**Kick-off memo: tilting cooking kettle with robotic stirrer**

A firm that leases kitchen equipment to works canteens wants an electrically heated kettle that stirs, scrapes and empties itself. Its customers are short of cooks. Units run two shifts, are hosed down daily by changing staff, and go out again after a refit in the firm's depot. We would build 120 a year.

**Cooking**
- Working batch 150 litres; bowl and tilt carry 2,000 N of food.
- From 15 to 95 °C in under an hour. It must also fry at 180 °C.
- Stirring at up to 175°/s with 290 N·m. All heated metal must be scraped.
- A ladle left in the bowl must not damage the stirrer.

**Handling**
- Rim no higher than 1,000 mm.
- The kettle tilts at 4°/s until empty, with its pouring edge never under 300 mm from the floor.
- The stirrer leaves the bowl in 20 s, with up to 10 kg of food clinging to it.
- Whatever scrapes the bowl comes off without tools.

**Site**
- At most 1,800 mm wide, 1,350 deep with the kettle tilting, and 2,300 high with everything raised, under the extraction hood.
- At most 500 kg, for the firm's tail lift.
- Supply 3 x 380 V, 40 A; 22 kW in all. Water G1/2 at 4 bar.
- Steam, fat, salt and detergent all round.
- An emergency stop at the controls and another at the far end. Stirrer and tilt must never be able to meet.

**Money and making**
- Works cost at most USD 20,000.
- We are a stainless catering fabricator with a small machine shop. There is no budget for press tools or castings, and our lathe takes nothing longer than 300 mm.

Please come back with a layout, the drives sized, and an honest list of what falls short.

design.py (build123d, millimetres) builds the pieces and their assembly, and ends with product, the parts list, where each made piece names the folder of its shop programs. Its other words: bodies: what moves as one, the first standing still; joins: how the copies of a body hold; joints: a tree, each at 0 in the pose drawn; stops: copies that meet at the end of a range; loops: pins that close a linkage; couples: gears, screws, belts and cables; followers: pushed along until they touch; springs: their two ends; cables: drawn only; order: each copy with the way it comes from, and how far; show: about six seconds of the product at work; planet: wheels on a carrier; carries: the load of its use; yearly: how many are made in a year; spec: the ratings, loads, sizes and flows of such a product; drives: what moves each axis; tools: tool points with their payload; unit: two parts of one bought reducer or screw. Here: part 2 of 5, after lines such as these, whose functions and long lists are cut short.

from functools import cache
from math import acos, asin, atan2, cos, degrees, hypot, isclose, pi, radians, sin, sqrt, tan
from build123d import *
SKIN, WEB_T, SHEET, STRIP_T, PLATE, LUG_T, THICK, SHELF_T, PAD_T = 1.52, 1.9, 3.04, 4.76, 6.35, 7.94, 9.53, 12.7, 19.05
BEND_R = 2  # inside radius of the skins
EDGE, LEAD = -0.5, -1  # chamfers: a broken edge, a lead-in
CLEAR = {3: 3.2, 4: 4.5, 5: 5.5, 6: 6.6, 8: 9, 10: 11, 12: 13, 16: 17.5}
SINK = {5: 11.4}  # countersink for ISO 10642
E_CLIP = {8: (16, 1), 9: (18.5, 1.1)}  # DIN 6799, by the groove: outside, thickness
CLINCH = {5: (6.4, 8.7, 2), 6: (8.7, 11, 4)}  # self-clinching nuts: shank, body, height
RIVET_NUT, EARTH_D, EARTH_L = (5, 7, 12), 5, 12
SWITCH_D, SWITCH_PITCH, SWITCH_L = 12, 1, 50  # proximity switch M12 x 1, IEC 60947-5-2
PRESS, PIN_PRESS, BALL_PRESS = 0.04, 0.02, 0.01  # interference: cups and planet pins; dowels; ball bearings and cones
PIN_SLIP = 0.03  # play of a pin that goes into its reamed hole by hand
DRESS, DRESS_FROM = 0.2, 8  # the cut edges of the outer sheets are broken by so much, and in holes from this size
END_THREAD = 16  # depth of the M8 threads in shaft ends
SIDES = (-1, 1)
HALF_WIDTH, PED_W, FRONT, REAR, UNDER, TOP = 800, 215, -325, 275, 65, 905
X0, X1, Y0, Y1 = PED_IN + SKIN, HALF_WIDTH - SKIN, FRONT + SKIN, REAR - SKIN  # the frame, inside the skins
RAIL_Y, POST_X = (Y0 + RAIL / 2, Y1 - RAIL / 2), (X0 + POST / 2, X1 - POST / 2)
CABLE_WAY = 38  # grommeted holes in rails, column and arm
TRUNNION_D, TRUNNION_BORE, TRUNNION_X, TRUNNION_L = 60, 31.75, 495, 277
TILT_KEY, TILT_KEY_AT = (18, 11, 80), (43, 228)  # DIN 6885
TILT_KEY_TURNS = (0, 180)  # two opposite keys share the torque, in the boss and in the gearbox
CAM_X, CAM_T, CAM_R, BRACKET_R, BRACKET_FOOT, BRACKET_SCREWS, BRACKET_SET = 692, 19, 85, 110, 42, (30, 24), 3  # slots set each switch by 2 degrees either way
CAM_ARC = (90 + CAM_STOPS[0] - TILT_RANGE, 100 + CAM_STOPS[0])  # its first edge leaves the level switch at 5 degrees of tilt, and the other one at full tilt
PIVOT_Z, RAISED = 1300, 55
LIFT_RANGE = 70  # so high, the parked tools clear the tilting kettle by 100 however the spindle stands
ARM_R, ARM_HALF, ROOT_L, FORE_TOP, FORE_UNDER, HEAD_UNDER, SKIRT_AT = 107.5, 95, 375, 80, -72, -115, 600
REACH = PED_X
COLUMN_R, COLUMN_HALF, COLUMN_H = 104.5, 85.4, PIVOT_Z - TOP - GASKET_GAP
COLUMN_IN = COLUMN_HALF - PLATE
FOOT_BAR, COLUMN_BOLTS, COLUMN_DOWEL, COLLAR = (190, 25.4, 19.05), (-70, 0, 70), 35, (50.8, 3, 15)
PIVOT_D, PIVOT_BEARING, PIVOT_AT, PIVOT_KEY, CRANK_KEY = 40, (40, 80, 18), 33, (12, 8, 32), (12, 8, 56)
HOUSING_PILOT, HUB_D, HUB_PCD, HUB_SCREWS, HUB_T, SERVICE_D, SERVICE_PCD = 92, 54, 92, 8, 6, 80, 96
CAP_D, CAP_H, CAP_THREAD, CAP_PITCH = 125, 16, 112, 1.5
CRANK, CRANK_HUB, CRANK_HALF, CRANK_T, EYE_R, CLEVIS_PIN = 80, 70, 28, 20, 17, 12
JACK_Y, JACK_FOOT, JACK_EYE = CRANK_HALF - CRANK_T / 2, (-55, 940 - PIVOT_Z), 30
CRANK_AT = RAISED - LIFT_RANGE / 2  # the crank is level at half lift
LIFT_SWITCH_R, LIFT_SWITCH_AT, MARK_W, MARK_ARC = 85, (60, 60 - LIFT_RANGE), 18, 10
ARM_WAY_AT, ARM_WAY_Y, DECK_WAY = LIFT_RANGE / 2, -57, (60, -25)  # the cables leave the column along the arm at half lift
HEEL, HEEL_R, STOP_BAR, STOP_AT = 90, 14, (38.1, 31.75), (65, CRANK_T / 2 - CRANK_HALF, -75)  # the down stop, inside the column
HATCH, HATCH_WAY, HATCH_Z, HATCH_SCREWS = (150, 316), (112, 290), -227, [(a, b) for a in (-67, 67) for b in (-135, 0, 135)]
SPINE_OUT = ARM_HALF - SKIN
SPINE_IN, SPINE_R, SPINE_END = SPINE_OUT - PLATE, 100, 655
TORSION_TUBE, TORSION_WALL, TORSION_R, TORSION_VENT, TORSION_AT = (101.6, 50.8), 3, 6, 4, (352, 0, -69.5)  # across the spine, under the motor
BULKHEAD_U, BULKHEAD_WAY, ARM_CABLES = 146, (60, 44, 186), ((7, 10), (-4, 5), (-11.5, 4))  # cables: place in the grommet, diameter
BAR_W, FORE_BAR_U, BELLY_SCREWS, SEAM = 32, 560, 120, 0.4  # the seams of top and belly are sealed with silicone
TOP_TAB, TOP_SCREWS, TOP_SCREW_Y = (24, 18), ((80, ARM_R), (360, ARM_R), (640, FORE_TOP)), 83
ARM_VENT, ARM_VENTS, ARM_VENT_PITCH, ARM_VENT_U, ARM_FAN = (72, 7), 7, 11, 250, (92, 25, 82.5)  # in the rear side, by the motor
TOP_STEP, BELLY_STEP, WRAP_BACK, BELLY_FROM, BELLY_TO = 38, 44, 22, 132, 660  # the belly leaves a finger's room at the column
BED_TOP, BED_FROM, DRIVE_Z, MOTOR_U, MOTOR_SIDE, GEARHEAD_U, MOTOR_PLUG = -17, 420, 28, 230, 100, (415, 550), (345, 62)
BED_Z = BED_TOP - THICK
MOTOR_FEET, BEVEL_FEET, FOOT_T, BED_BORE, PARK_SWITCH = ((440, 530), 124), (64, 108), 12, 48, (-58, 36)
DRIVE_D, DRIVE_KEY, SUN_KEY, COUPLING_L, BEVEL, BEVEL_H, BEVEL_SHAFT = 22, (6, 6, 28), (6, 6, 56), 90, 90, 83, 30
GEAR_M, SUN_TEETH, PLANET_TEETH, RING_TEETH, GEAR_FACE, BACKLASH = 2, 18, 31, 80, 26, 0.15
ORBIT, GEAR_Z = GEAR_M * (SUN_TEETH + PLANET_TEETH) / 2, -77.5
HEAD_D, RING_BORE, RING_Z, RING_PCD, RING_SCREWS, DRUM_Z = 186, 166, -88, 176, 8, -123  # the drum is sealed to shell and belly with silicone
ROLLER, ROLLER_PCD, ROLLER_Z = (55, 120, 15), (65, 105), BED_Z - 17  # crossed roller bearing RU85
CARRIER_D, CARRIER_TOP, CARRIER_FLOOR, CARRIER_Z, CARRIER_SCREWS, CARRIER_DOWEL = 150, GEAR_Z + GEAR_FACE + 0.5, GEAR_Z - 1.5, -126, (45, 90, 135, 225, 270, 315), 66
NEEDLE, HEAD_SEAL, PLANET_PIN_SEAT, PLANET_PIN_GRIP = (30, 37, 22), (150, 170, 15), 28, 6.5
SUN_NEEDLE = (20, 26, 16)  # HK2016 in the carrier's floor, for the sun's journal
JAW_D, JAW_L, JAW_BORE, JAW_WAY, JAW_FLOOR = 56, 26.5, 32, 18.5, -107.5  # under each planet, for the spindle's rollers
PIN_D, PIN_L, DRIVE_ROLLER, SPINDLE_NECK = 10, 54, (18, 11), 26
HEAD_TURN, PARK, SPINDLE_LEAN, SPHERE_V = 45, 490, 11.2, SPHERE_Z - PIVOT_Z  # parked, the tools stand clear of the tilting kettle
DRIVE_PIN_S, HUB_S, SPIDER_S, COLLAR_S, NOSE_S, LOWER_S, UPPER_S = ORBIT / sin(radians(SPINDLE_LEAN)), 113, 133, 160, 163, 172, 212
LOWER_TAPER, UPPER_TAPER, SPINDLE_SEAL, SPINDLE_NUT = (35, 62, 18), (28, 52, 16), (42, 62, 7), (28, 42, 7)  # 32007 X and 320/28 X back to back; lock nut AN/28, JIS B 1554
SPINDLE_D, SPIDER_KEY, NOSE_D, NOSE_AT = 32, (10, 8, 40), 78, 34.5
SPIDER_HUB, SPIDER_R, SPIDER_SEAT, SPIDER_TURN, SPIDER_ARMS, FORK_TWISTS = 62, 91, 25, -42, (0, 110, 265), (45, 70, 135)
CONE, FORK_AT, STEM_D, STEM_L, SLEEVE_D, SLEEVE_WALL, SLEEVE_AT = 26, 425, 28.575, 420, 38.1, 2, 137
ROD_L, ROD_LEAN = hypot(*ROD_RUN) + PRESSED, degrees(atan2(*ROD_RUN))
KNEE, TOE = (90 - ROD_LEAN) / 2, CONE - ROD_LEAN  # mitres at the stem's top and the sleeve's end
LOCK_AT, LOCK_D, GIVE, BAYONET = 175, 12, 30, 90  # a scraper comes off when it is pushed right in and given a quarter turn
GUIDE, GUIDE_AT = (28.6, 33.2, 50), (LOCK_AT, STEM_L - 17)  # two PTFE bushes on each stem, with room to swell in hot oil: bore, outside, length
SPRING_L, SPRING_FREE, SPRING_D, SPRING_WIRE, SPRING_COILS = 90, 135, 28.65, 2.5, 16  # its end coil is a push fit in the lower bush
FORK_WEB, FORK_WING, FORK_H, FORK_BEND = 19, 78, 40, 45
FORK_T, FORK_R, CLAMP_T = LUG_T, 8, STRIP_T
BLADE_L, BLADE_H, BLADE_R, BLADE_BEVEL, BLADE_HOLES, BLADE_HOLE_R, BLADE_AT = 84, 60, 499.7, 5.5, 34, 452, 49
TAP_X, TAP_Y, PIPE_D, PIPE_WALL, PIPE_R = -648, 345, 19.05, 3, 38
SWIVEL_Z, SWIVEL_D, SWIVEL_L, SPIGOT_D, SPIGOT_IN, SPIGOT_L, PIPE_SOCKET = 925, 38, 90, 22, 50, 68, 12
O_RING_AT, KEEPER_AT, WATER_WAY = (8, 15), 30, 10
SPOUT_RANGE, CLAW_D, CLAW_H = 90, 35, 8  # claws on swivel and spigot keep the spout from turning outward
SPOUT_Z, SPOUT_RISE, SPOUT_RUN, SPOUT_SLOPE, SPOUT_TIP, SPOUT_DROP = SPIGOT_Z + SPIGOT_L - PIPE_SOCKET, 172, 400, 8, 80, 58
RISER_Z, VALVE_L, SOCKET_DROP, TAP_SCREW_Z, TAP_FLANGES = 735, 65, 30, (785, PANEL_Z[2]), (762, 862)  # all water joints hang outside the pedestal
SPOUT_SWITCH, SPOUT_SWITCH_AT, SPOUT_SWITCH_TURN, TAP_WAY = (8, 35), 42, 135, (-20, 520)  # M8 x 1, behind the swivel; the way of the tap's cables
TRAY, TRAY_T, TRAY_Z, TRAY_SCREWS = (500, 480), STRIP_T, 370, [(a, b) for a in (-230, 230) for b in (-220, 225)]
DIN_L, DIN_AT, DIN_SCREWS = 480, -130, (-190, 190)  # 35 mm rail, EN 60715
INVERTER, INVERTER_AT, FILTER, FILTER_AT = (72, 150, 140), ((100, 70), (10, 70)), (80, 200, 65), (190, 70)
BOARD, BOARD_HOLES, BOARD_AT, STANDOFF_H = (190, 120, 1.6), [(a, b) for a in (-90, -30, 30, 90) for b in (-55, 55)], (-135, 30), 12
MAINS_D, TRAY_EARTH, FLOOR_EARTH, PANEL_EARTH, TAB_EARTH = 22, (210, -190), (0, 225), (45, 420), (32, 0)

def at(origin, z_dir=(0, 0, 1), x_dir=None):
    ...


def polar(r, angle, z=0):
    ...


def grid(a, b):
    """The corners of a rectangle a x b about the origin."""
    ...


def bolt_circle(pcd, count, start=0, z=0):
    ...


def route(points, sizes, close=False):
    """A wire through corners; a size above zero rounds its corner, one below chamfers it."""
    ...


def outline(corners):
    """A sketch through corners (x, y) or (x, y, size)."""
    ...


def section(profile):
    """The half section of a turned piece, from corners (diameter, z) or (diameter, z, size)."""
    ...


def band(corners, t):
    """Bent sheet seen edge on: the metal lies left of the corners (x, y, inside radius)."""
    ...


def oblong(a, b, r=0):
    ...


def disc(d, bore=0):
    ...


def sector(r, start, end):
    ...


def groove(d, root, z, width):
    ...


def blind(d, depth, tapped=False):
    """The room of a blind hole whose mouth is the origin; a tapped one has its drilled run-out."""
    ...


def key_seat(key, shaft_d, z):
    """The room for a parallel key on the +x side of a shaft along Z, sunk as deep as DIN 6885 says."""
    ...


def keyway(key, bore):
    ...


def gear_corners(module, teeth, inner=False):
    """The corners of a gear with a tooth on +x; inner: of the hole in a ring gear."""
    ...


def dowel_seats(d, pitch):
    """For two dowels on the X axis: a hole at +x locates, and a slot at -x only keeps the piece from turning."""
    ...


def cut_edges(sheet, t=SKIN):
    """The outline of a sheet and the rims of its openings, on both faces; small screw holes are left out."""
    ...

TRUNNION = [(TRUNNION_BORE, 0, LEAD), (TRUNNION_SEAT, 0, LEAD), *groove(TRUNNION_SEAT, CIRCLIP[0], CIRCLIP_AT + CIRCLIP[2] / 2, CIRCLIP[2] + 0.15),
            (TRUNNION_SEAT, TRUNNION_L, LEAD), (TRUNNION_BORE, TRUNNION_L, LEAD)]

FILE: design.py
def make_trunnion():
    with BuildPart() as trunnion:
        revolve(section(TRUNNION), Axis.Z)
        add([Rot(0, 0, turn) * key_seat(TILT_KEY, TRUNNION_D, z) for z in TILT_KEY_AT for turn in TILT_KEY_TURNS], mode=Mode.SUBTRACT)
    return trunnion.part


CAM_HUB = 92


def cam_outline():
    with BuildSketch() as cam:
        Circle(CAM_HUB / 2)
        add(sector(CAM_R, *CAM_ARC))
        fillet([v for v in cam.vertices() if abs(hypot(v.X, v.Y) - CAM_HUB / 2) < 0.01 and v.X < CAM_HUB / 4], 10)
    return cam.sketch


def make_tilt_cam():
    with BuildPart() as cam:
        extrude(cam_outline(), CAM_T)
        Hole(TRUNNION_D / 2)
        extrude(keyway(TILT_KEY, TRUNNION_D), CAM_T, mode=Mode.SUBTRACT)
        with Locations(at((CAM_HUB / 2, 0, CAM_T / 2), (1, 0, 0))):
            Hole(10 / 2, CAM_HUB / 4)
    return cam.part


BRACKET_H = CAM_X + CAM_T / 2 - X0 - PLATE  # from the bearing plate to the switch


def make_switch_bracket():
    with BuildPart() as bracket:
        extrude(Plane.XZ * band([(0, BRACKET_H + 16), (0, 0, 4), (BRACKET_FOOT, 0)], SHEET), 25, both=True)
        with BuildSketch():
            with Locations(*((BRACKET_SCREWS[0], s * BRACKET_SCREWS[1] / 2) for s in SIDES)):
                SlotCenterToCenter(2 * BRACKET_SET, CLEAR[5], rotation=90)
        extrude(amount=SHEET, mode=Mode.SUBTRACT)
        with Locations(at((0, 0, BRACKET_H), (-1, 0, 0))):
            Hole(SWITCH_D / 2 + 0.25, 2 * SHEET)
    return bracket.part


# ================================================================ column and lift
def make_column_plate():
    """About the pivot."""
    with BuildPart() as plate:
        extrude(outline([(-COLUMN_R, -COLUMN_H), (COLUMN_R, -COLUMN_H), (COLUMN_R, COLUMN_R, COLUMN_R), (-COLUMN_R, COLUMN_R, COLUMN_R)]), PLATE)
        Hole(HOUSING_PILOT / 2 + 0.1)
        chamfer(cut_edges(plate.part, PLATE), DRESS)
        with Locations(*(polar(LIFT_SWITCH_R, a) for a in LIFT_SWITCH_AT)):
            Hole(SWITCH_D / 2)
    return plate.part


ON_HATCH = at((-COLUMN_R, 0, HATCH_Z), (-1, 0, 0), (0, -1, 0))


def make_column_wrap():
    inside = COLUMN_R - SHEET
    with BuildPart() as wrap:
        extrude(Plane.XZ * band([(COLUMN_R, -COLUMN_H), (COLUMN_R, COLUMN_R, inside), (-COLUMN_R, COLUMN_R, inside), (-COLUMN_R, -COLUMN_H)], SHEET), COLUMN_IN, both=True)
        for r in (inside - 6, COLUMN_R + 2):  # the cable's way, cut before rolling
            with BuildSketch(Plane(Pos(0, ARM_WAY_Y, 0) * Rot(0, ARM_WAY_AT - 90, 0)).offset(r)):
                Ellipse(r * tan(CABLE_WAY / 2 / inside), CABLE_WAY / 2)
        loft(mode=Mode.SUBTRACT)
        extrude(ON_HATCH * oblong(*HATCH_WAY, 15), -SHEET, mode=Mode.SUBTRACT)
        with Locations(*(ON_HATCH * Pos(*p) for p in HATCH_SCREWS)):
            Hole(CLINCH[5][0] / 2, 2 * SHEET)
    return wrap.part


def make_column_hatch():
    """Behind it are the actuator with its pins, the lift switches and the down stop."""
    with BuildPart() as hatch:
        extrude(oblong(*HATCH, 8), SKIN)
        with Locations(*HATCH_SCREWS):
            Hole(CLEAR[5] / 2)
        chamfer(cut_edges(hatch.part), DRESS)
    return hatch.part


DOWEL_SLIP = 8 + PIN_SLIP


def make_foot_bar():
    with BuildPart() as bar:
        extrude(oblong(*FOOT_BAR[:2]), FOOT_BAR[2])
        with Locations(*((x, 0) for x in COLUMN_BOLTS)):
            Hole(10 / 2)
        with Locations((COLUMN_DOWEL, 0)):
            Hole(DOWEL_SLIP / 2)
    return bar.part


def make_stop_bar():
    """x runs across the column, z along the stop bolt."""
    with BuildPart() as bar:
        extrude(oblong(2 * COLUMN_IN, STOP_BAR[0]), STOP_BAR[1])
        with Locations((STOP_AT[1], 0)):
            Hole(12 / 2)
    return bar.part


# z is the distance from the arm's middle plane
HOUSING_SEAT = PIVOT_BEARING[1] - BALL_PRESS
HOUSING = [(70, PIVOT_AT - 4), (96, PIVOT_AT - 4, LEAD), (96, COLUMN_IN - 10), (112, COLUMN_IN - 10, EDGE), (112, COLUMN_IN), (HOUSING_PILOT, COLUMN_IN),
           (HOUSING_PILOT, COLUMN_IN + 6, EDGE), (PIVOT_BEARING[1] + 1, COLUMN_IN + 6, EDGE), (PIVOT_BEARING[1] + 1, PIVOT_AT + 22),
           (HOUSING_SEAT, PIVOT_AT + 20), (HOUSING_SEAT, PIVOT_AT), (70, PIVOT_AT)]


def make_pivot_housing():
    """Welded into the column; both seats and their shoulders are then bored in line."""
    with BuildPart() as housing:
        revolve(section(HOUSING), Axis.Z)
    return housing.part


HUB_OUT = ARM_HALF + HUB_T
PIVOT_HALF, PIVOT_KEY_AT, PIVOT_BORE = 86.5, 68.5, PIVOT_D + 0.05  # crank and hubs slide on a shaft that is sized for its bearings
PIVOT_SHAFT = [(0, -PIVOT_HALF), (PIVOT_D - 0.02, -PIVOT_HALF, LEAD), (PIVOT_D - 0.02, PIVOT_HALF, LEAD), (0, PIVOT_HALF)]


def make_pivot_shaft():
    with BuildPart() as shaft:
        revolve(section(PIVOT_SHAFT), Axis.Z)
        add([key_seat(CRANK_KEY, PIVOT_D, 0), *(key_seat(PIVOT_KEY, PIVOT_D, s * PIVOT_KEY_AT) for s in SIDES)], mode=Mode.SUBTRACT)
        with Locations(*(at((0, 0, s * PIVOT_HALF), (0, 0, s)) for s in SIDES)):
            add(blind(8, END_THREAD, tapped=True), mode=Mode.SUBTRACT)
    return shaft.part


PIVOT_SPACER = [(PIVOT_D + 0.3, 0), (50, 0, EDGE), (50, PIVOT_AT - CRANK_HALF, EDGE), (PIVOT_D + 0.3, PIVOT_AT - CRANK_HALF)]


def make_pivot_spacer():
    """Faced to suit the bored column, so that the bearings keep 0.1 of end play."""
    with BuildPart() as spacer:
        revolve(section(PIVOT_SPACER), Axis.Z)
    return spacer.part


def lever_lean(length, end):
    return degrees(asin((CRANK_HUB / 2 - end) / length))


def lever_outline(length, end):
    hub, tip = (Vector(polar(r, 90 - lever_lean(length, end))) for r in (CRANK_HUB / 2, end))
    with BuildSketch() as lever:
        Circle(CRANK_HUB / 2)
        Polygon((hub.X, -hub.Y), (tip.X + length, -tip.Y), (tip.X + length, tip.Y), (hub.X, hub.Y))
        with Locations((length, 0)):
            Circle(end)
    return lever.sketch


def heel_outline():
    """Its flank is upright, and meets the stop bolt, when the arm is level."""
    return Rot(0, 0, 90 - LIFT_RANGE / 2 + lever_lean(HEEL, HEEL_R)) * lever_outline(HEEL, HEEL_R)


def make_crank():
    lever, heel = lever_outline(CRANK, EYE_R), heel_outline()
    with BuildPart() as crank:
        extrude(lever, CRANK_T)
        extrude(lever & heel, 2 * CRANK_HALF, dir=(0, 0, 1))
        extrude(Pos(0, 0, 2 * CRANK_HALF) * heel, -CRANK_T)
        revolve(section([(0, 0), (PIVOT_BORE + 2, 0), (PIVOT_BORE, 1), (PIVOT_BORE, 2 * CRANK_HALF - 1), (PIVOT_BORE + 2, 2 * CRANK_HALF), (0, 2 * CRANK_HALF)]), Axis.Z, mode=Mode.SUBTRACT)
        extrude(keyway(CRANK_KEY, PIVOT_D), 2 * CRANK_HALF, mode=Mode.SUBTRACT)
        with Locations((CRANK, 0)):
            Hole(CLEVIS_PIN / 2)
    return crank.part


CLEVIS_GRIP = JACK_EYE + 1 + 2 * LUG_T
CLEVIS = [(0, -4), (18, -4, EDGE), (18, 0), (CLEVIS_PIN - 0.05, 0), (CLEVIS_PIN - 0.05, CLEVIS_GRIP + 0.3), (9, CLEVIS_GRIP + 0.3), (9, CLEVIS_GRIP + 1.6),
          (CLEVIS_PIN - 0.05, CLEVIS_GRIP + 1.6), (CLEVIS_PIN - 0.05, CLEVIS_GRIP + 5, LEAD), (0, CLEVIS_GRIP + 5)]


def make_clevis_pin():
    with BuildPart() as pin:
        revolve(section(CLEVIS), Axis.Z)
    return pin.part


HUB_IN = PIVOT_AT + PIVOT_BEARING[2] - ARM_HALF
HUB = [(PIVOT_BORE, HUB_IN, EDGE), (HUB_D, HUB_IN, LEAD), (HUB_D, 0), (CAP_THREAD, 0, LEAD), (CAP_THREAD, HUB_T, LEAD), (PIVOT_BORE, HUB_T, EDGE)]


def make_arm_hub():
    with BuildPart() as hub:
        revolve(section(HUB), Axis.Z)
        extrude(Pos(0, 0, HUB_IN) * keyway(PIVOT_KEY, PIVOT_D), HUB_T - HUB_IN, mode=Mode.SUBTRACT)
        with PolarLocations(HUB_PCD / 2, HUB_SCREWS):
            Hole(CLEAR[6] / 2)
    return hub.part


SERVICE_RING = [(SERVICE_D, 0, EDGE), (CAP_THREAD, 0, LEAD), (CAP_THREAD, HUB_T, LEAD), (SERVICE_D, HUB_T, EDGE)]


def make_service_ring():
    with BuildPart() as ring:
        revolve(section(SERVICE_RING), Axis.Z)
        with PolarLocations(SERVICE_PCD / 2, 4, 45):
            Hole(CLEAR[6] / 2)
    return ring.part


CAP_DEEP, CAP_RELIEF = 14, 4.15
CAP = [(0, CAP_DEEP), (CAP_THREAD + 0.6, CAP_DEEP), (CAP_THREAD + 0.6, CAP_DEEP - CAP_RELIEF), (CAP_THREAD, CAP_DEEP - CAP_RELIEF), (CAP_THREAD, 0),
       (CAP_D, 0, EDGE), (CAP_D, CAP_H, 5), (0, CAP_H)]


def make_round_cover():
    with BuildPart() as cap:
        revolve(section(CAP), Axis.Z)
    return cap.part


DRAWN_TO = PIVOT_HALF + 0.5 - HUB_OUT  # the plug stops short of the shaft, so that its flange bears on the hub
PIVOT_PLUG = [(CLEAR[8], DRAWN_TO), (PIVOT_D - 0.1, DRAWN_TO, LEAD), (PIVOT_D - 0.1, 0), (48, 0), (48, 3, EDGE), (CLEAR[8], 3)]


def make_pivot_plug():
    with BuildPart() as plug:
        revolve(section(PIVOT_PLUG), Axis.Z)
    return plug.part


def make_end_washer():
    with BuildPart() as washer:
        extrude(disc(48, CLEAR[8]), SHEET)
    return washer.part


# ================================================================ arm: x outward from the pivot, z up when it is level
def step(level, angle, inside=0):
    """The corners by which the root's edge rounds over to the forearm's level."""
    sign = 1 if level > 0 else -1
    knee = ROOT_L + ARM_R * tan(radians(angle / 2))
    return [(knee, sign * ARM_R, ARM_R - inside), (knee + (ARM_R - abs(level)) / tan(radians(angle)), level, BEND_R)]


def make_arm_shell():
    nose = REACH + ARM_HALF
    side = [(-ARM_R, -ARM_R, ARM_R), *step(FORE_UNDER, BELLY_STEP), (SKIRT_AT, FORE_UNDER, 20), (REACH - 8, HEAD_UNDER, 20), (nose + 1, HEAD_UNDER),
            (nose + 1, FORE_TOP), *step(FORE_TOP, TOP_STEP)[::-1], (-ARM_R, ARM_R, ARM_R)]
    plan = [(-ARM_R - 1, -ARM_HALF), (nose, -ARM_HALF, SPINE_OUT), (nose, ARM_HALF, SPINE_OUT), (-ARM_R - 1, ARM_HALF)]
    with BuildPart() as shell:
        extrude(band(plan, SKIN), 2 * ARM_R, both=True)
        extrude(Plane.XZ * outline(side), 2 * ARM_HALF, both=True, mode=Mode.INTERSECT)
        extrude(Plane.XZ * flange_holes(CLEAR[6], 0.5), 2 * ARM_HALF, both=True, mode=Mode.SUBTRACT)
        with BuildSketch(Plane.XZ.offset(SPINE_OUT)):
            with Locations((ARM_VENT_U, 0)):
                with GridLocations(ARM_VENT_PITCH, 0, ARM_VENTS, 1):
                    SlotOverall(*ARM_VENT, rotation=90)
                with GridLocations(ARM_FAN[2], ARM_FAN[2], 2, 2):
                    Circle(CLEAR[4] / 2)
        extrude(amount=SKIN, mode=Mode.SUBTRACT)
        chamfer(cut_edges(shell.part), DRESS)
    return shell.part


def make_top_tab():
    """Welded inside the shell, along its edge at y = 0."""
    length, width = TOP_TAB
    with BuildPart() as tab:
        extrude(outline([(-length / 2, 0), (length / 2, 0), (length / 2, width, 5), (-length / 2, width, 5)]), STRIP_T)
        with Locations((0, SPINE_OUT - TOP_SCREW_Y)):
            Hole(4 / 2)
    return tab.part


def flange_holes(screw_hole, more):
    """What the hubs and service rings need in shell and spine."""
    with BuildSketch() as holes:
        Circle(HUB_D / 2 + 0.1 + more)
        with PolarLocations(HUB_PCD / 2, HUB_SCREWS, CRANK_AT - RAISED):
            Circle(screw_hole / 2)
        with Locations((ROOT_L, 0)):
            Circle(SERVICE_D / 2)
            with PolarLocations(SERVICE_PCD / 2, 4, 45):
                Circle(screw_hole / 2)
    return holes.sketch


def make_arm_top():
    """It comes off, and the stirrer drive lifts out."""
    back = ARM_R * tan(radians(WRAP_BACK / 2))
    tail = Vector(-back, ARM_R) + Vector(polar(back + 3, 180 + WRAP_BACK))
    line = [(REACH + ARM_HALF, FORE_TOP), *step(FORE_TOP, TOP_STEP, SKIN)[::-1], (-back, ARM_R, ARM_R - SKIN), (tail.X, tail.Y)]
    half = SPINE_OUT - SEAM
    with BuildPart() as top:
        extrude(Plane.XZ * band(line, SKIN), half, both=True)
        extrude(outline([(-ARM_R, -half), (REACH + half, -half, half), (REACH + half, half, half), (-ARM_R, half)]), 2 * ARM_R, mode=Mode.INTERSECT)
        with Locations(*((u, s * TOP_SCREW_Y, v) for u, v in TOP_SCREWS for s in SIDES)):
            Hole(CLEAR[4] / 2, 10)
        chamfer(cut_edges(top.part), DRESS)
    return top.part


BARS = ((BULKHEAD_U + WEB_T + BAR_W / 2, -ARM_R), (FORE_BAR_U, FORE_UNDER))  # where the belly meets the spine's cross bars


def make_arm_belly():
    with BuildPart() as belly:
        extrude(Plane.XZ * band([(BELLY_FROM, -ARM_R), *step(FORE_UNDER, BELLY_STEP, SKIN), (BELLY_TO, FORE_UNDER)], SKIN), SPINE_OUT - SEAM, both=True)
        with Locations((REACH, 0, FORE_UNDER)):
            Hole(HEAD_D / 2 + 0.6, 10)
        with Locations(*((u, s * BELLY_SCREWS / 2, v) for u, v in BARS for s in SIDES)):
            Hole(CLEAR[5] / 2, 10)
        chamfer(cut_edges(belly.part), DRESS)
    return belly.part


def make_spine_plate():
    """Its tip stands on the bed plate as far as the head's axis."""
    with BuildPart() as plate:
        with BuildSketch():
            add(outline([(-SPINE_R, -SPINE_R, SPINE_R), (ROOT_L + 25, -SPINE_R, 30), (ROOT_L + 65, FORE_UNDER + 5, 30), (SPINE_END, FORE_UNDER + 5, 5),
                         (SPINE_END, BED_TOP), (REACH, BED_TOP), (REACH, 0, 5), (ROOT_L + 75, FORE_TOP - 10, 30), (ROOT_L + 15, SPINE_R, 30), (-SPINE_R, SPINE_R, SPINE_R)]))
            add(flange_holes(6, 0), mode=Mode.SUBTRACT)
            with Locations((205, 0)):
                RectangleRounded(190, 120, 30, mode=Mode.SUBTRACT)
            for s in SIDES:  # the lift switches meet metal only at the bridge between these slots
                arc = [polar(LIFT_SWITCH_R, 180 - LIFT_SWITCH_AT[0] + s * a) for a in (MARK_ARC, LIFT_RANGE / 2, LIFT_RANGE)]
                SlotArc(Edge.make_three_point_arc(*arc), MARK_W, mode=Mode.SUBTRACT)
        extrude(amount=PLATE)
    return plate.part


def make_cross_bar():
    with BuildPart() as bar:
        extrude(oblong(BAR_W, 2 * SPINE_IN), THICK)
        with Locations(*((0, s * BELLY_SCREWS / 2) for s in SIDES)):
            Hole(5 / 2)
    return bar.part


def make_torsion_tube():
    """Welded all round to both spine plates, so that the arm doesn't twist; the hole underneath vents it."""
    with BuildPart() as tube:
        with BuildSketch():
            RectangleRounded(*TORSION_TUBE, TORSION_R)
            offset(amount=-TORSION_WALL, mode=Mode.SUBTRACT)
        extrude(amount=SPINE_IN, both=True)
        with Locations(at((0, -TORSION_TUBE[1] / 2, 0), (0, -1, 0))):
            Hole(TORSION_VENT / 2, 2 * TORSION_WALL)
    return tube.part


def make_bulkhead():
    """x runs across the arm. The cables swing freely in its window, and the fan draws air through it from the gap at the column, clear of the steam."""
    with BuildPart() as wall:
        extrude(oblong(2 * SPINE_IN, 2 * (ARM_R - SKIN - 1), 2), WEB_T)
        extrude(Pos(BULKHEAD_WAY[0], 0) * oblong(*BULKHEAD_WAY[1:], 15), WEB_T, mode=Mode.SUBTRACT)
    return wall.part


MOTOR_SCREWS = [(u - REACH, s * MOTOR_FEET[1] / 2) for u in MOTOR_FEET[0] for s in SIDES]


def make_bed_plate():
    """About the head's axis."""
    with BuildPart() as bed:
        with BuildSketch():
            with Locations(((BED_FROM - REACH) / 2, 0)):
                Rectangle(REACH - BED_FROM, 2 * SPINE_IN)
            Circle(HEAD_D / 2)
            Circle(BED_BORE / 2, mode=Mode.SUBTRACT)
            with Locations((sum(MOTOR_FEET[0]) / 2 - REACH + 10, 0)):
                RectangleRounded(130, 76, 20, mode=Mode.SUBTRACT)
            for places, d in ((MOTOR_SCREWS + grid(*BEVEL_FEET), 8), (bolt_circle(RING_PCD, RING_SCREWS, 22.5), CLEAR[5]), ([PARK_SWITCH], SWITCH_D)):
                with Locations(*places):
                    Circle(d / 2, mode=Mode.SUBTRACT)
            add(dowel_seats(5, RING_PCD), mode=Mode.SUBTRACT)
        extrude(amount=THICK)
        with Locations(*bolt_circle(ROLLER_PCD[0], 8, 0, THICK)):
            CounterSinkHole(CLEAR[5] / 2, SINK[5] / 2, counter_sink_angle=90)
    return bed.part


# ================================================================ planetary head
SUN_FACE, SUN_SHOULDER, SUN_L, SUN_KEY_AT, SUN_D = GEAR_FACE + 2, BED_TOP - 4 - GEAR_Z, 145, 100, 20
SUN_TOP = GEAR_Z + SUN_L + 0.5  # where the end washer bears on the gearbox's hollow shaft
JOURNAL_D, JOURNAL_END = SUN_NEEDLE[0] - 0.03, CARRIER_FLOOR - SUN_NEEDLE[2] - GEAR_Z
SUN = [(0, JOURNAL_END), (JOURNAL_D, JOURNAL_END, LEAD), (JOURNAL_D, 0, 1), (GEAR_M * (SUN_TEETH + 2), 0), (GEAR_M * (SUN_TEETH + 2), SUN_FACE), (28, SUN_FACE), (28, SUN_SHOULDER, EDGE),
       (SUN_D - 0.02, SUN_SHOULDER), (SUN_D - 0.02, SUN_L, LEAD), (0, SUN_L)]


def tooth_gaps(teeth):
    """What the hob takes from a blank."""
    return Face(Wire.make_circle(GEAR_M * (teeth + 4) / 2), [outline(gear_corners(GEAR_M, teeth)).outer_wire()])


def make_sun_shaft():
    """One planet takes all the power and pushes the sun aside, so a journal bears it under the teeth."""
    with BuildPart() as sun:
        revolve(section(SUN), Axis.Z)
        extrude(tooth_gaps(SUN_TEETH), SUN_FACE, dir=(0, 0, 1), mode=Mode.SUBTRACT)
        add([key_seat(SUN_KEY, SUN_D, SUN_KEY_AT), Pos(0, 0, SUN_L) * blind(8, END_THREAD, tapped=True)], mode=Mode.SUBTRACT)
    return sun.part


NEEDLE_SEAT, PLANET_WEB, PLANET_HOLE = NEEDLE[1] - PRESS, (-0.5, 3), 12.5
PLANET = [(JAW_BORE, -JAW_L, LEAD), (JAW_D, -JAW_L, LEAD), (JAW_D, 0), (GEAR_M * (PLANET_TEETH + 2), 0), (GEAR_M * (PLANET_TEETH + 2), GEAR_FACE),
          (NEEDLE_SEAT, GEAR_FACE, EDGE), (NEEDLE_SEAT, PLANET_WEB[1]), (PLANET_HOLE, PLANET_WEB[1]), (PLANET_HOLE, PLANET_WEB[0]), (JAW_BORE, PLANET_WEB[0])]


def make_planet():
    """The rollers of the leaning spindle run between its two jaws."""
    with BuildPart() as planet:
        revolve(section(PLANET), Axis.Z)
        extrude(tooth_gaps(PLANET_TEETH), GEAR_FACE, dir=(0, 0, 1), mode=Mode.SUBTRACT)
        extrude(Pos(0, 0, PLANET_WEB[0]) * oblong(2 * JAW_D, JAW_WAY), -JAW_L, mode=Mode.SUBTRACT)
    return planet.part


RACE_D, RACE_TOP, PIN_TIP, PLANET_CLIP = NEEDLE[0] - 0.03, CARRIER_TOP - GEAR_Z, PLANET_HOLE - 0.5, PLANET_WEB[0] - 0.1 - E_CLIP[8][1]
PLANET_PIN = [(0, -3), (PIN_TIP, -3, EDGE), *groove(PIN_TIP, 8, PLANET_CLIP + E_CLIP[8][1] / 2, E_CLIP[8][1] + 0.05), (PIN_TIP, PLANET_WEB[1] + 0.3), (RACE_D, PLANET_WEB[1] + 0.3, EDGE),
              (RACE_D, RACE_TOP), (PLANET_PIN_SEAT + PRESS, RACE_TOP), (PLANET_PIN_SEAT + PRESS, RACE_TOP + PLANET_PIN_GRIP, EDGE), (0, RACE_TOP + PLANET_PIN_GRIP)]


def make_planet_pin():
    """Pressed up to its shoulder into the carrier plate; the planet hangs on its clip."""
    with BuildPart() as pin:
        revolve(section(PLANET_PIN), Axis.Z)
    return pin.part


RING_L, RING_FACE, RING_TIP = BED_Z - RING_Z, (GEAR_Z - 1 - RING_Z, GEAR_Z + GEAR_FACE + 1 - RING_Z), GEAR_M * (RING_TEETH - 1.8)
RING = [(RING_BORE, 0, LEAD), (HEAD_D, 0, EDGE), (HEAD_D, RING_L, EDGE), (RING_BORE, RING_L, EDGE), (RING_BORE, RING_FACE[1]),
        (RING_TIP, RING_FACE[1]), (RING_TIP, RING_FACE[0]), (RING_BORE, RING_FACE[0])]


def make_ring_gear():
    with BuildPart() as ring:
        revolve(section(RING), Axis.Z)
        extrude(outline(gear_corners(GEAR_M, RING_TEETH, inner=True)), RING_L, mode=Mode.SUBTRACT)
        with PolarLocations(RING_PCD / 2, RING_SCREWS, 22.5):
            Hole(CLEAR[5] / 2)
        with Locations(*bolt_circle(RING_PCD, 2, 0, RING_L)):
            add(blind(5 - PIN_PRESS, 11), mode=Mode.SUBTRACT)
    return ring.part


DRUM_L, DRUM_SPIGOT, DRUM_BORE, DRUM_O_RING, O_GROOVE = RING_Z - DRUM_Z, RING_BORE - 0.12, CARRIER_D + 8, 3.5, 2.65
DRUM = [(HEAD_SEAL[1], 0, EDGE), (HEAD_D, 0, 3), (HEAD_D, DRUM_L, EDGE), (DRUM_SPIGOT, DRUM_L), *groove(DRUM_SPIGOT, RING_BORE - 3.2, DRUM_L + DRUM_O_RING, O_GROOVE),
        (DRUM_SPIGOT, DRUM_L + 2 * DRUM_O_RING, EDGE), (DRUM_BORE, DRUM_L + 2 * DRUM_O_RING), (DRUM_BORE, HEAD_SEAL[2]), (HEAD_SEAL[1], HEAD_SEAL[2])]


def make_drum():
    with BuildPart() as drum:
        revolve(section(DRUM), Axis.Z)
        with Locations(*bolt_circle(RING_PCD, RING_SCREWS, 22.5, DRUM_L)):
            add(blind(5, 11, tapped=True), mode=Mode.SUBTRACT)
    return drum.part


PILOT = [(42, -6), (ROLLER[0] - 0.02, -6, EDGE), (ROLLER[0] - 0.02, 0), (76, 0), (76, 2), (BED_BORE - 0.05, 2), (BED_BORE - 0.05, 6, EDGE), (42, 6)]


def make_bearing_pilot():
    with BuildPart() as pilot:
        revolve(section(PILOT), Axis.Z)
        with PolarLocations(ROLLER_PCD[0] / 2, 8):
            Hole(CLEAR[5] / 2)
    return pilot.part


LID_FLOOR, LID_RIM = ROLLER_Z - CARRIER_TOP, 5
CARRIER_PLATE = [(44, 0), (CARRIER_D, 0, EDGE), (CARRIER_D, LID_FLOOR + LID_RIM, EDGE), (ROLLER[1], LID_FLOOR + LID_RIM, EDGE), (ROLLER[1], LID_FLOOR),
                 (90, LID_FLOOR), (90, LID_FLOOR - 1), (44, LID_FLOOR - 1)]
CARRIER_DOWELS, CARRIER_RIM = bolt_circle(2 * CARRIER_DOWEL, 2, 90), ROLLER_Z + LID_RIM
PARK_MARK = polar(hypot(*PARK_SWITCH), degrees(atan2(*PARK_SWITCH[::-1])) - HEAD_TURN - PARK)  # a screw's head, which stands 8 above the plate


def make_carrier_plate():
    with BuildPart() as plate:
        revolve(section(CARRIER_PLATE), Axis.Z)
        with Locations(*(at(p, (0, 0, -1)) for p in bolt_circle(2 * ORBIT, 2))):
            CounterSinkHole(PLANET_PIN_SEAT / 2, PLANET_PIN_SEAT / 2 + 0.3, counter_sink_angle=90)
        for places, d in (([polar(ROLLER_PCD[1] / 2, a) for a in CARRIER_SCREWS], CLEAR[5]), ([PARK_MARK], 8)):
            with Locations(*places):
                Hole(d / 2)
        extrude(Rot(0, 0, 90) * dowel_seats(6, 2 * CARRIER_DOWEL), CARRIER_RIM - CARRIER_TOP, mode=Mode.SUBTRACT)
    return plate.part


CARRIER_L, POCKET_D, SUN_POCKET, JAW_POCKET = CARRIER_TOP - CARRIER_Z, 68, 46, JAW_D + 2
CARRIER = [(0, 0), (CARRIER_D, 0, LEAD), (CARRIER_D, CARRIER_L, LEAD), (0, CARRIER_L)]
ON_SPINDLE, NOSE_L = Pos(0, 0, SPHERE_V - CARRIER_Z) * Rot(0, SPINDLE_LEAN, 0), 63
LOWER_CUP, UPPER_CUP, LOWER_TOP, UPPER_TOP = LOWER_TAPER[1] - PRESS, UPPER_TAPER[1] - PRESS, LOWER_S + LOWER_TAPER[2], UPPER_S + UPPER_TAPER[2]
CUP_RELIEF, CUP_WAY, SUN_SEAT = (56, 3), 46, (SUN_NEEDLE[1] - PRESS, SUN_NEEDLE[2] + 1)
SPINDLE_BORE = [(0, NOSE_S), (LOWER_CUP + 1, NOSE_S), (LOWER_CUP, NOSE_S + 0.5), (LOWER_CUP, LOWER_TOP), (CUP_RELIEF[0], LOWER_TOP), (CUP_RELIEF[0], LOWER_TOP + CUP_RELIEF[1]),
                (CUP_WAY, LOWER_TOP + CUP_RELIEF[1]), (CUP_WAY, UPPER_S), (UPPER_CUP, UPPER_S), (UPPER_CUP, UPPER_TOP), (UPPER_CUP + 1, UPPER_TOP), (UPPER_CUP + 1, DRIVE_PIN_S), (0, DRIVE_PIN_S)]


def carrier_pocket():
    with BuildSketch() as pocket:
        Circle(SUN_POCKET / 2)
        with PolarLocations(ORBIT, 2):
            Circle(POCKET_D / 2)
    return pocket.sketch

def make_carrier():
    """One piece with the nose that holds the spindle's bearings: over the food it has no joint but its two seals."""
    with BuildPart() as carrier:
        revolve(section(CARRIER), Axis.Z)
        extrude(Pos(NOSE_AT, 0) * disc(NOSE_D), -NOSE_L)
        extrude(ON_SPINDLE * Pos(0, 0, NOSE_S) * disc(2 * NOSE_D), -30, mode=Mode.SUBTRACT)
        chamfer(carrier.edges().filter_by(GeomType.ELLIPSE), DRESS)
        extrude(Pos(0, 0, CARRIER_FLOOR - CARRIER_Z) * carrier_pocket(), CARRIER_L, mode=Mode.SUBTRACT)
        with BuildSketch(Plane.XY.offset(JAW_FLOOR - CARRIER_Z)):  # the jaws' pockets run straight out through the rim, and leave it blunt ends
            with PolarLocations(CARRIER_D / 2, 2):
                SlotCenterToCenter(CARRIER_D - 2 * ORBIT, JAW_POCKET)
        extrude(amount=CARRIER_L, mode=Mode.SUBTRACT)
        with Locations((0, 0, CARRIER_FLOOR - CARRIER_Z)):
            CounterSinkHole(SUN_SEAT[0] / 2, SUN_SEAT[0] / 2 - EDGE, SUN_SEAT[1], 90)
        revolve(ON_SPINDLE * section(SPINDLE_BORE), ON_SPINDLE.z_axis, mode=Mode.SUBTRACT)
        with Locations(*(polar(ROLLER_PCD[1] / 2, a, CARRIER_L) for a in CARRIER_SCREWS)):
            add(blind(5, 15, tapped=True), mode=Mode.SUBTRACT)
        with Locations(*((x, y, CARRIER_L) for x, y, _ in CARRIER_DOWELS)):
            add(blind(6 - PIN_PRESS, 13), mode=Mode.SUBTRACT)
    return carrier.part


HUB_L, SPINDLE_KEY_AT, SPINDLE_TOP = COLLAR_S - HUB_S, 24, round(DRIVE_PIN_S - HUB_S) + 10
LOWER_SEAT, UPPER_SEAT = ((taper[0] + BALL_PRESS, low - HUB_S, high - HUB_S) for taper, low, high in ((LOWER_TAPER, LOWER_S, LOWER_TOP + 1), (UPPER_TAPER, UPPER_S - 2, UPPER_TOP - 2.5)))
NUT_THREAD, NUT_PITCH, NUT_RELIEF = (UPPER_TOP - HUB_S, UPPER_TOP - HUB_S + SPINDLE_NUT[2] + 1.5), 1.5, SPINDLE_NUT[0] - 2.4
SPINDLE = [(0, 1), (SPINDLE_D - 0.02, 1, LEAD), (SPINDLE_D - 0.02, HUB_L, 1.3), (SPINDLE_SEAL[0], HUB_L, LEAD), (SPINDLE_SEAL[0], LOWER_SEAT[1]),
           LOWER_SEAT[:2], (*LOWER_SEAT[::2], EDGE), (SPINDLE_D, LOWER_SEAT[2]), (SPINDLE_D, UPPER_SEAT[1], EDGE), UPPER_SEAT[:2], UPPER_SEAT[::2], (NUT_RELIEF, UPPER_SEAT[2]), (NUT_RELIEF, NUT_THREAD[0]),
           (SPINDLE_NUT[0], NUT_THREAD[0]), (SPINDLE_NUT[0], NUT_THREAD[1], LEAD), (SPINDLE_NECK, NUT_THREAD[1]), (SPINDLE_NECK, SPINDLE_TOP, -3), (0, SPINDLE_TOP)]


def make_spindle():
    """The seal runs on its own collar; the cross pin lies along x."""
    with BuildPart() as spindle:
        revolve(section(SPINDLE), Axis.Z)
        add([Rot(0, 0, SPIDER_TURN) * key_seat(SPIDER_KEY, SPINDLE_D, SPINDLE_KEY_AT), at((0, 0, 1), (0, 0, -1)) * blind(8, END_THREAD, tapped=True)], mode=Mode.SUBTRACT)
        with Locations(at((0, 0, DRIVE_PIN_S - HUB_S), (1, 0, 0))):
            Hole((PIN_D + PIN_SLIP) / 2)
    return spindle.part


ROLLER_AT = SPINDLE_NECK / 2 + 0.1
ROLLER_CLIP = ROLLER_AT + DRIVE_ROLLER[1] + 0.15
DRIVE_PIN = [(0, -PIN_L / 2), (PIN_D, -PIN_L / 2, EDGE), *(corner for s in SIDES for corner in groove(PIN_D, 8, s * (ROLLER_CLIP + E_CLIP[8][1] / 2), E_CLIP[8][1] + 0.05)),
             (PIN_D, PIN_L / 2, EDGE), (0, PIN_L / 2)]


def make_drive_pin():
    """Slides through the spindle by hand; a roller and a clip on each side keep it there."""
    with BuildPart() as pin:
        revolve(section(DRIVE_PIN), Axis.Z)
    return pin.part


ROLLER_BORE = PIN_D + 0.04
DRIVE_ROLLER_BODY = [(ROLLER_BORE, 0, EDGE), (DRIVE_ROLLER[0], 0, EDGE), (*DRIVE_ROLLER, EDGE), (ROLLER_BORE, DRIVE_ROLLER[1], EDGE)]


def make_drive_roller():
    """Rolls on the planet's jaws as the spindle turns."""
    with BuildPart() as roller:
        revolve(section(DRIVE_ROLLER_BODY), Axis.Z)
    return roller.part


# ================================================================ tools
SPIDER_BODY = [(SPINDLE_D, 0, EDGE), (SPIDER_HUB, 0, -2), (SPIDER_HUB, HUB_L, -2), (SPINDLE_D, HUB_L, -1.5)]


def arm_seat(angle):
    return at(polar(SPIDER_SEAT, angle, SPIDER_S - HUB_S), polar(1, angle), (0, 0, 1))


def make_spider_hub():
    with BuildPart() as hub:
        revolve(section(SPIDER_BODY), Axis.Z)
        extrude(keyway(SPIDER_KEY, SPINDLE_D), HUB_L, mode=Mode.SUBTRACT)
        for angle in SPIDER_ARMS:
            extrude(arm_seat(angle) * disc(STEM_D + 0.1), 10, mode=Mode.SUBTRACT)
    return hub.part


def mitre(z, angle):
    """A saw cut through the axis at z that rises toward +x."""
    return Plane((0, 0, z), z_dir=(-sin(radians(angle)), 0, cos(radians(angle))))


def make_spider_arm():
    with BuildPart() as arm:
        extrude(disc(STEM_D), SPIDER_R)
        split(bisect_by=mitre(SPIDER_R - SPIDER_SEAT, KNEE), keep=Keep.BOTTOM)
    return arm.part


LOCK_THREAD, LOCK_CONE, LOCK_RELIEF, LOCK_HEAD = 16, (LOCK_D - 8) / 2, 4.5, (5.5, 9)
GUIDE_SEAT, GUIDE_THREAD = (11, 4.5), 12  # the head of an M6 cap screw stands 1.5 out of its counterbore, into the lower bush
LOCK_HOLE = LOCK_THREAD + 2


def make_stem():
    """Both holes are blind, so a scraper goes on one way round only."""
    with BuildPart() as stem:
        extrude(Pos(0, 0, -STEM_D) * disc(STEM_D), STEM_L + STEM_D)
        split(bisect_by=mitre(0, -KNEE), keep=Keep.TOP)
        with Locations(at((STEM_D / 2, 0, LOCK_AT), (1, 0, 0))):
            add(blind(8, LOCK_HOLE, tapped=True), mode=Mode.SUBTRACT)
            CounterSinkHole(8 / 2, LOCK_D / 2, LOCK_RELIEF, 90)
        with Locations(at((STEM_D / 2, 0, GUIDE_AT[1]), (1, 0, 0))):
            Hole(GUIDE_SEAT[0] / 2, GUIDE_SEAT[1])
            add(blind(6, GUIDE_SEAT[1] + GUIDE_THREAD, tapped=True), mode=Mode.SUBTRACT)
    return stem.part


LOCKING_PIN = [(0, -LOCK_THREAD), (8, -LOCK_THREAD, -0.8), (8, -LOCK_RELIEF), (6.2, -LOCK_RELIEF), (6.2, -LOCK_CONE), (8, -LOCK_CONE), (LOCK_D, 0), (LOCK_D, LOCK_HEAD[0]),
               (18, LOCK_HEAD[0], EDGE), (18, LOCK_HEAD[1], LEAD), (0, LOCK_HEAD[1])]


def make_locking_pin():
    """Seats on its cone and stays in the stem; it holds the upper bush and rides in the sleeve's bayonet slot."""
    with BuildPart() as pin:
        revolve(section(LOCKING_PIN), Axis.Z)
    return pin.part


GUIDE_BUSH, GUIDE_HOLE = [(GUIDE[0], -GUIDE[2] / 2, EDGE), (GUIDE[1], -GUIDE[2] / 2, LEAD), (GUIDE[1], GUIDE[2] / 2, LEAD), (GUIDE[0], GUIDE[2] / 2, EDGE)], LOCK_D + 0.1


def make_guide_bush():
    with BuildPart() as bush:
        revolve(section(GUIDE_BUSH), Axis.Z)
        with Locations(at((GUIDE[1] / 2, 0, 0), (1, 0, 0))):
            Hole(GUIDE_HOLE / 2, GUIDE[1] / 4)
    return bush.part


SLEEVE_L, SLOT_W = ROD_L - SLEEVE_AT, LOCK_D + 0.3
SLOT_ENDS = [LOCK_AT - SLEEVE_AT + (SLOT_W - LOCK_D) / 2, LOCK_AT - SLEEVE_AT + GIVE - (SLOT_W - LOCK_D) / 2]  # centres of the round ends
NOTCH_AT = (SLEEVE_D / 2 - SLEEVE_WALL) * cos(radians(BAYONET / 2))


def make_sleeve():
    """Open at both ends, so that it drains and a brush goes through."""
    with BuildPart() as sleeve:
        extrude(disc(SLEEVE_D, SLEEVE_D - 2 * SLEEVE_WALL), SLEEVE_L + 10)
        split(bisect_by=mitre(SLEEVE_L, -TOE), keep=Keep.BOTTOM)
        for turn, start in ((0, SLOT_ENDS[0]), (BAYONET, -SLOT_W)):
            with BuildSketch(Plane(Rot(0, 0, turn) * Plane.YZ.location)):
                with Locations((0, (start + SLOT_ENDS[1]) / 2)):
                    SlotCenterToCenter(SLOT_ENDS[1] - start, SLOT_W, rotation=90)
            extrude(amount=SLEEVE_D, mode=Mode.SUBTRACT)
        with Locations(Rot(0, 0, BAYONET / 2) * Pos(NOTCH_AT + SLEEVE_D / 2, 0, SLOT_ENDS[1])):
            Box(SLEEVE_D, SLEEVE_D, SLOT_W, mode=Mode.SUBTRACT)
        outside = lambda edge: isclose(hypot((edge @ 0.5).X, (edge @ 0.5).Y), SLEEVE_D / 2, abs_tol=0.001)
        fillet([edge for edge in cut_edges(sleeve.part, SLEEVE_WALL) if outside(edge)], DRESS)
    return sleeve.part


PLUG_L, PLUG_PIPE = ROD_L - STEM_L - SPRING_L, (33.7, 6.35)


def make_sleeve_plug():
    """The spring's seat; its bore drains to both sides of the fork."""
    with BuildPart() as plug:
        extrude(disc(PLUG_PIPE[0], PLUG_PIPE[0] - 2 * PLUG_PIPE[1]), PLUG_L + 10)
        split(bisect_by=mitre(PLUG_L, -TOE), keep=Keep.BOTTOM)
    return plug.part


def make_tool_spring():
    with BuildPart() as spring:
        extrude(disc(SPRING_D, SPRING_D - 2 * SPRING_WIRE), SPRING_L)
    return spring.part


def blade_place(side):
    """A blade on the fork: its middle line points at the centre of the bowl's sphere."""
    wing, out = Vector(side * cos(radians(FORK_BEND)), sin(radians(FORK_BEND))), Vector(side * sin(radians(FORK_BEND)), -cos(radians(FORK_BEND)))
    middle = Vector(side * FORK_WEB, -FORK_T / 2) + wing * BLADE_AT
    drop = sqrt(BLADE_HOLE_R ** 2 - middle.dot(wing) ** 2)
    up = (Vector(0, 0, drop) - wing * middle.dot(wing)).normalized()
    return at(middle + Vector(0, 0, FORK_AT - drop), out, up.cross(out))


def make_fork():
    x, y, _ = polar(FORK_WING, FORK_BEND)
    back = -FORK_T / 2
    with BuildPart() as fork:
        extrude(band([(-FORK_WEB - x, back + y), (-FORK_WEB, back, FORK_R), (FORK_WEB, back, FORK_R), (FORK_WEB + x, back + y)], FORK_T), -FORK_H)
        with Locations(*(blade_place(s) * Pos(k * BLADE_HOLES / 2, 0) for s in SIDES for k in SIDES)):
            Hole(5 / 2, FORK_T + 1)
    return fork.part


BLADE_T = 8


def make_blade():
    """The edge is an arc of the bowl's sphere, bevelled from the front."""
    edge = BLADE_HOLE_R - BLADE_R
    bevel = [(0, 0), (2 * BLADE_R, 0), (2 * BLADE_R, BLADE_T - BLADE_BEVEL), (2 * (BLADE_R - BLADE_BEVEL), BLADE_T), (0, BLADE_T)]
    with BuildPart() as blade:
        extrude(Pos(0, edge + BLADE_H / 2 - 5) * oblong(BLADE_L, BLADE_H + 10, 4), BLADE_T)
        revolve(Pos(0, BLADE_HOLE_R) * section(bevel), Axis((0, BLADE_HOLE_R, 0), (0, 0, 1)), mode=Mode.INTERSECT)
        with Locations(*((s * BLADE_HOLES / 2, 0) for s in SIDES)):
            Hole(CLEAR[5] / 2)
    return blade.part


def make_blade_clamp():
    with BuildPart() as clamp:
        extrude(oblong(BLADE_HOLES + 24, 22, 4), CLAMP_T)
        with Locations(*((s * BLADE_HOLES / 2, 0) for s in SIDES)):
            Hole(CLEAR[5] / 2)
    return clamp.part


# ================================================================ water
RISER_L = SWIVEL_Z + PIPE_SOCKET - RISER_Z
SPOUT_KNEE = Vector(0, -SPOUT_RUN, SPOUT_RISE + SPOUT_RUN * tan(radians(SPOUT_SLOPE)))
SPOUT = [(0, 0, 0), (0, 0, SPOUT_RISE), SPOUT_KNEE, SPOUT_KNEE + Vector(0, -cos(radians(SPOUT_DROP)), -sin(radians(SPOUT_DROP))) * SPOUT_TIP]


def make_riser():
    with BuildPart() as pipe:
        extrude(disc(PIPE_D, PIPE_D - 2 * PIPE_WALL), RISER_L)
    return pipe.part


def make_spout():
    with BuildPart() as pipe:
        sweep(disc(PIPE_D, PIPE_D - 2 * PIPE_WALL), route(SPOUT, [0, PIPE_R, PIPE_R, 0]))
    return pipe.part


def make_tap_plate():
    """A channel on the rear panel, with the riser through both flanges; its screws go through the panel into the post."""
    (low, high), reach = TAP_FLANGES, TAP_Y - REAR + 22
    with BuildPart() as plate:
        extrude(Plane.YZ.offset(14) * band([(reach, high), (0, high, 6), (0, low, 6), (reach, low)], STRIP_T), 44, both=True)
        extrude(Pos(14, 0) * oblong(88, 2 * reach, 20), high, mode=Mode.INTERSECT)
        with Locations((0, TAP_Y - REAR)):
            Hole(PIPE_D / 2 + 0.2, 2 * high)
        with Locations(*(at((-POST_X[0] - TAP_X, 0, z), (0, -1, 0)) for z in TAP_SCREW_Z)):
            Hole(CLEAR[5] / 2, 2 * STRIP_T)
        chamfer(cut_edges(plate.part, STRIP_T), DRESS)
    return plate.part


def spout_claw(side, bore):
    """On the spigot (1) or the swivel (-1). They meet with the spout parked, and again with it turned right in."""
    with BuildSketch() as claw:
        add(sector(CLAW_D / 2, *sorted((0, side * (180 - SPOUT_RANGE / 2)))))
        Circle(bore / 2, mode=Mode.SUBTRACT)
    return claw.sketch


SOCKET, SEAL_L, NECK_D = 19.3, 21, SPIGOT_D + 2  # the O-rings pass the keeper's hole in the wider neck
SWIVEL = [(SOCKET, 0), (SWIVEL_D, 0, -5), (SWIVEL_D, SWIVEL_L, LEAD), (NECK_D, SWIVEL_L, EDGE), (NECK_D, SWIVEL_L - SPIGOT_IN + SEAL_L + 1),
          (SPIGOT_D, SWIVEL_L - SPIGOT_IN + SEAL_L - 2), (SPIGOT_D, SWIVEL_L - SPIGOT_IN), (WATER_WAY + 4, SWIVEL_L - SPIGOT_IN), (WATER_WAY + 4, PIPE_SOCKET), (SOCKET, PIPE_SOCKET)]


def make_swivel():
    with BuildPart() as swivel:
        revolve(section(SWIVEL), Axis.Z)
        extrude(Pos(0, 0, SWIVEL_L) * spout_claw(-1, 29), CLAW_H, dir=(0, 0, 1))
        with Locations(at((0, SWIVEL_D / 2, SWIVEL_L - SPIGOT_IN + KEEPER_AT), (0, 1, 0))):
            Hole(5 / 2, 10)
        with Locations(at(polar(SWIVEL_D / 2, SPOUT_SWITCH_TURN, SWIVEL_L - SPIGOT_IN + SPOUT_SWITCH_AT), polar(1, SPOUT_SWITCH_TURN))):
            Hole(SPOUT_SWITCH[0] / 2, 10)
    return swivel.part


PLUG_D, SHANK_D = SPIGOT_D - 0.06, NECK_D - 0.08
SPIGOT = [(WATER_WAY, 0), (PLUG_D, 0, LEAD), *(corner for z in O_RING_AT for corner in groove(PLUG_D, 18.6, z, O_GROOVE)), (PLUG_D, SEAL_L + 1.5), (SHANK_D, SEAL_L + 2.5),
          *groove(SHANK_D, 20, KEEPER_AT, 5.3), (SHANK_D, SPIGOT_IN + 0.5), (28, SPIGOT_IN + 0.5), (28, SPIGOT_L, -2), (SOCKET, SPIGOT_L),
          (SOCKET, SPIGOT_L - PIPE_SOCKET), (WATER_WAY, SPIGOT_L - PIPE_SOCKET)]


def make_spigot():
    """Its spot faces the spout switch when the spout lies along the pedestal, clear of the tilting kettle."""
    with BuildPart() as spigot:
        revolve(section(SPIGOT), Axis.Z)
        extrude(Pos(0, 0, SPIGOT_IN + 0.5) * spout_claw(1, 26), CLAW_H, dir=(0, 0, 1))
        with Locations(at(polar(SHANK_D / 2, SPOUT_SWITCH_TURN, SPOUT_SWITCH_AT), polar(1, SPOUT_SWITCH_TURN))):
            add(blind(SPOUT_SWITCH[0], 2), mode=Mode.SUBTRACT)
    return spigot.part


# ================================================================ electrics
def tab_screws(size):
    """The two screws of a unit that is hung by tabs."""
    return [(0, s * (size[1] / 2 + 8)) for s in SIDES]


UNIT_SCREWS = [(x + a, y + b) for size, (x, y) in ((INVERTER, INVERTER_AT[0]), (INVERTER, INVERTER_AT[1]), (FILTER, FILTER_AT)) for a, b in tab_screws(size)]
STANDOFFS = [(BOARD_AT[0] + a, BOARD_AT[1] + b) for a, b in BOARD_HOLES]


def make_tray():
    with BuildPart() as tray:
        with BuildSketch():
            RectangleRounded(*TRAY, 8)
            for places, d in ((TRAY_SCREWS, CLEAR[5]), (UNIT_SCREWS + [(a, DIN_AT) for a in DIN_SCREWS], 4), (STANDOFFS, 4.2), ([TRAY_EARTH], EARTH_D)):
                with Locations(*places):
                    Circle(d / 2, mode=Mode.SUBTRACT)
        extrude(amount=TRAY_T)
    return tray.part


def make_controller_board():
    with BuildPart() as board:
        extrude(oblong(*BOARD[:2]), BOARD[2])
        with Locations(*BOARD_HOLES):
            Hole(CLEAR[3] / 2)
    return board.part


# ================================================================ standard parts
def turned(profile):
    with BuildPart() as part:
        revolve(section(profile), Axis.Z)
    return part.part
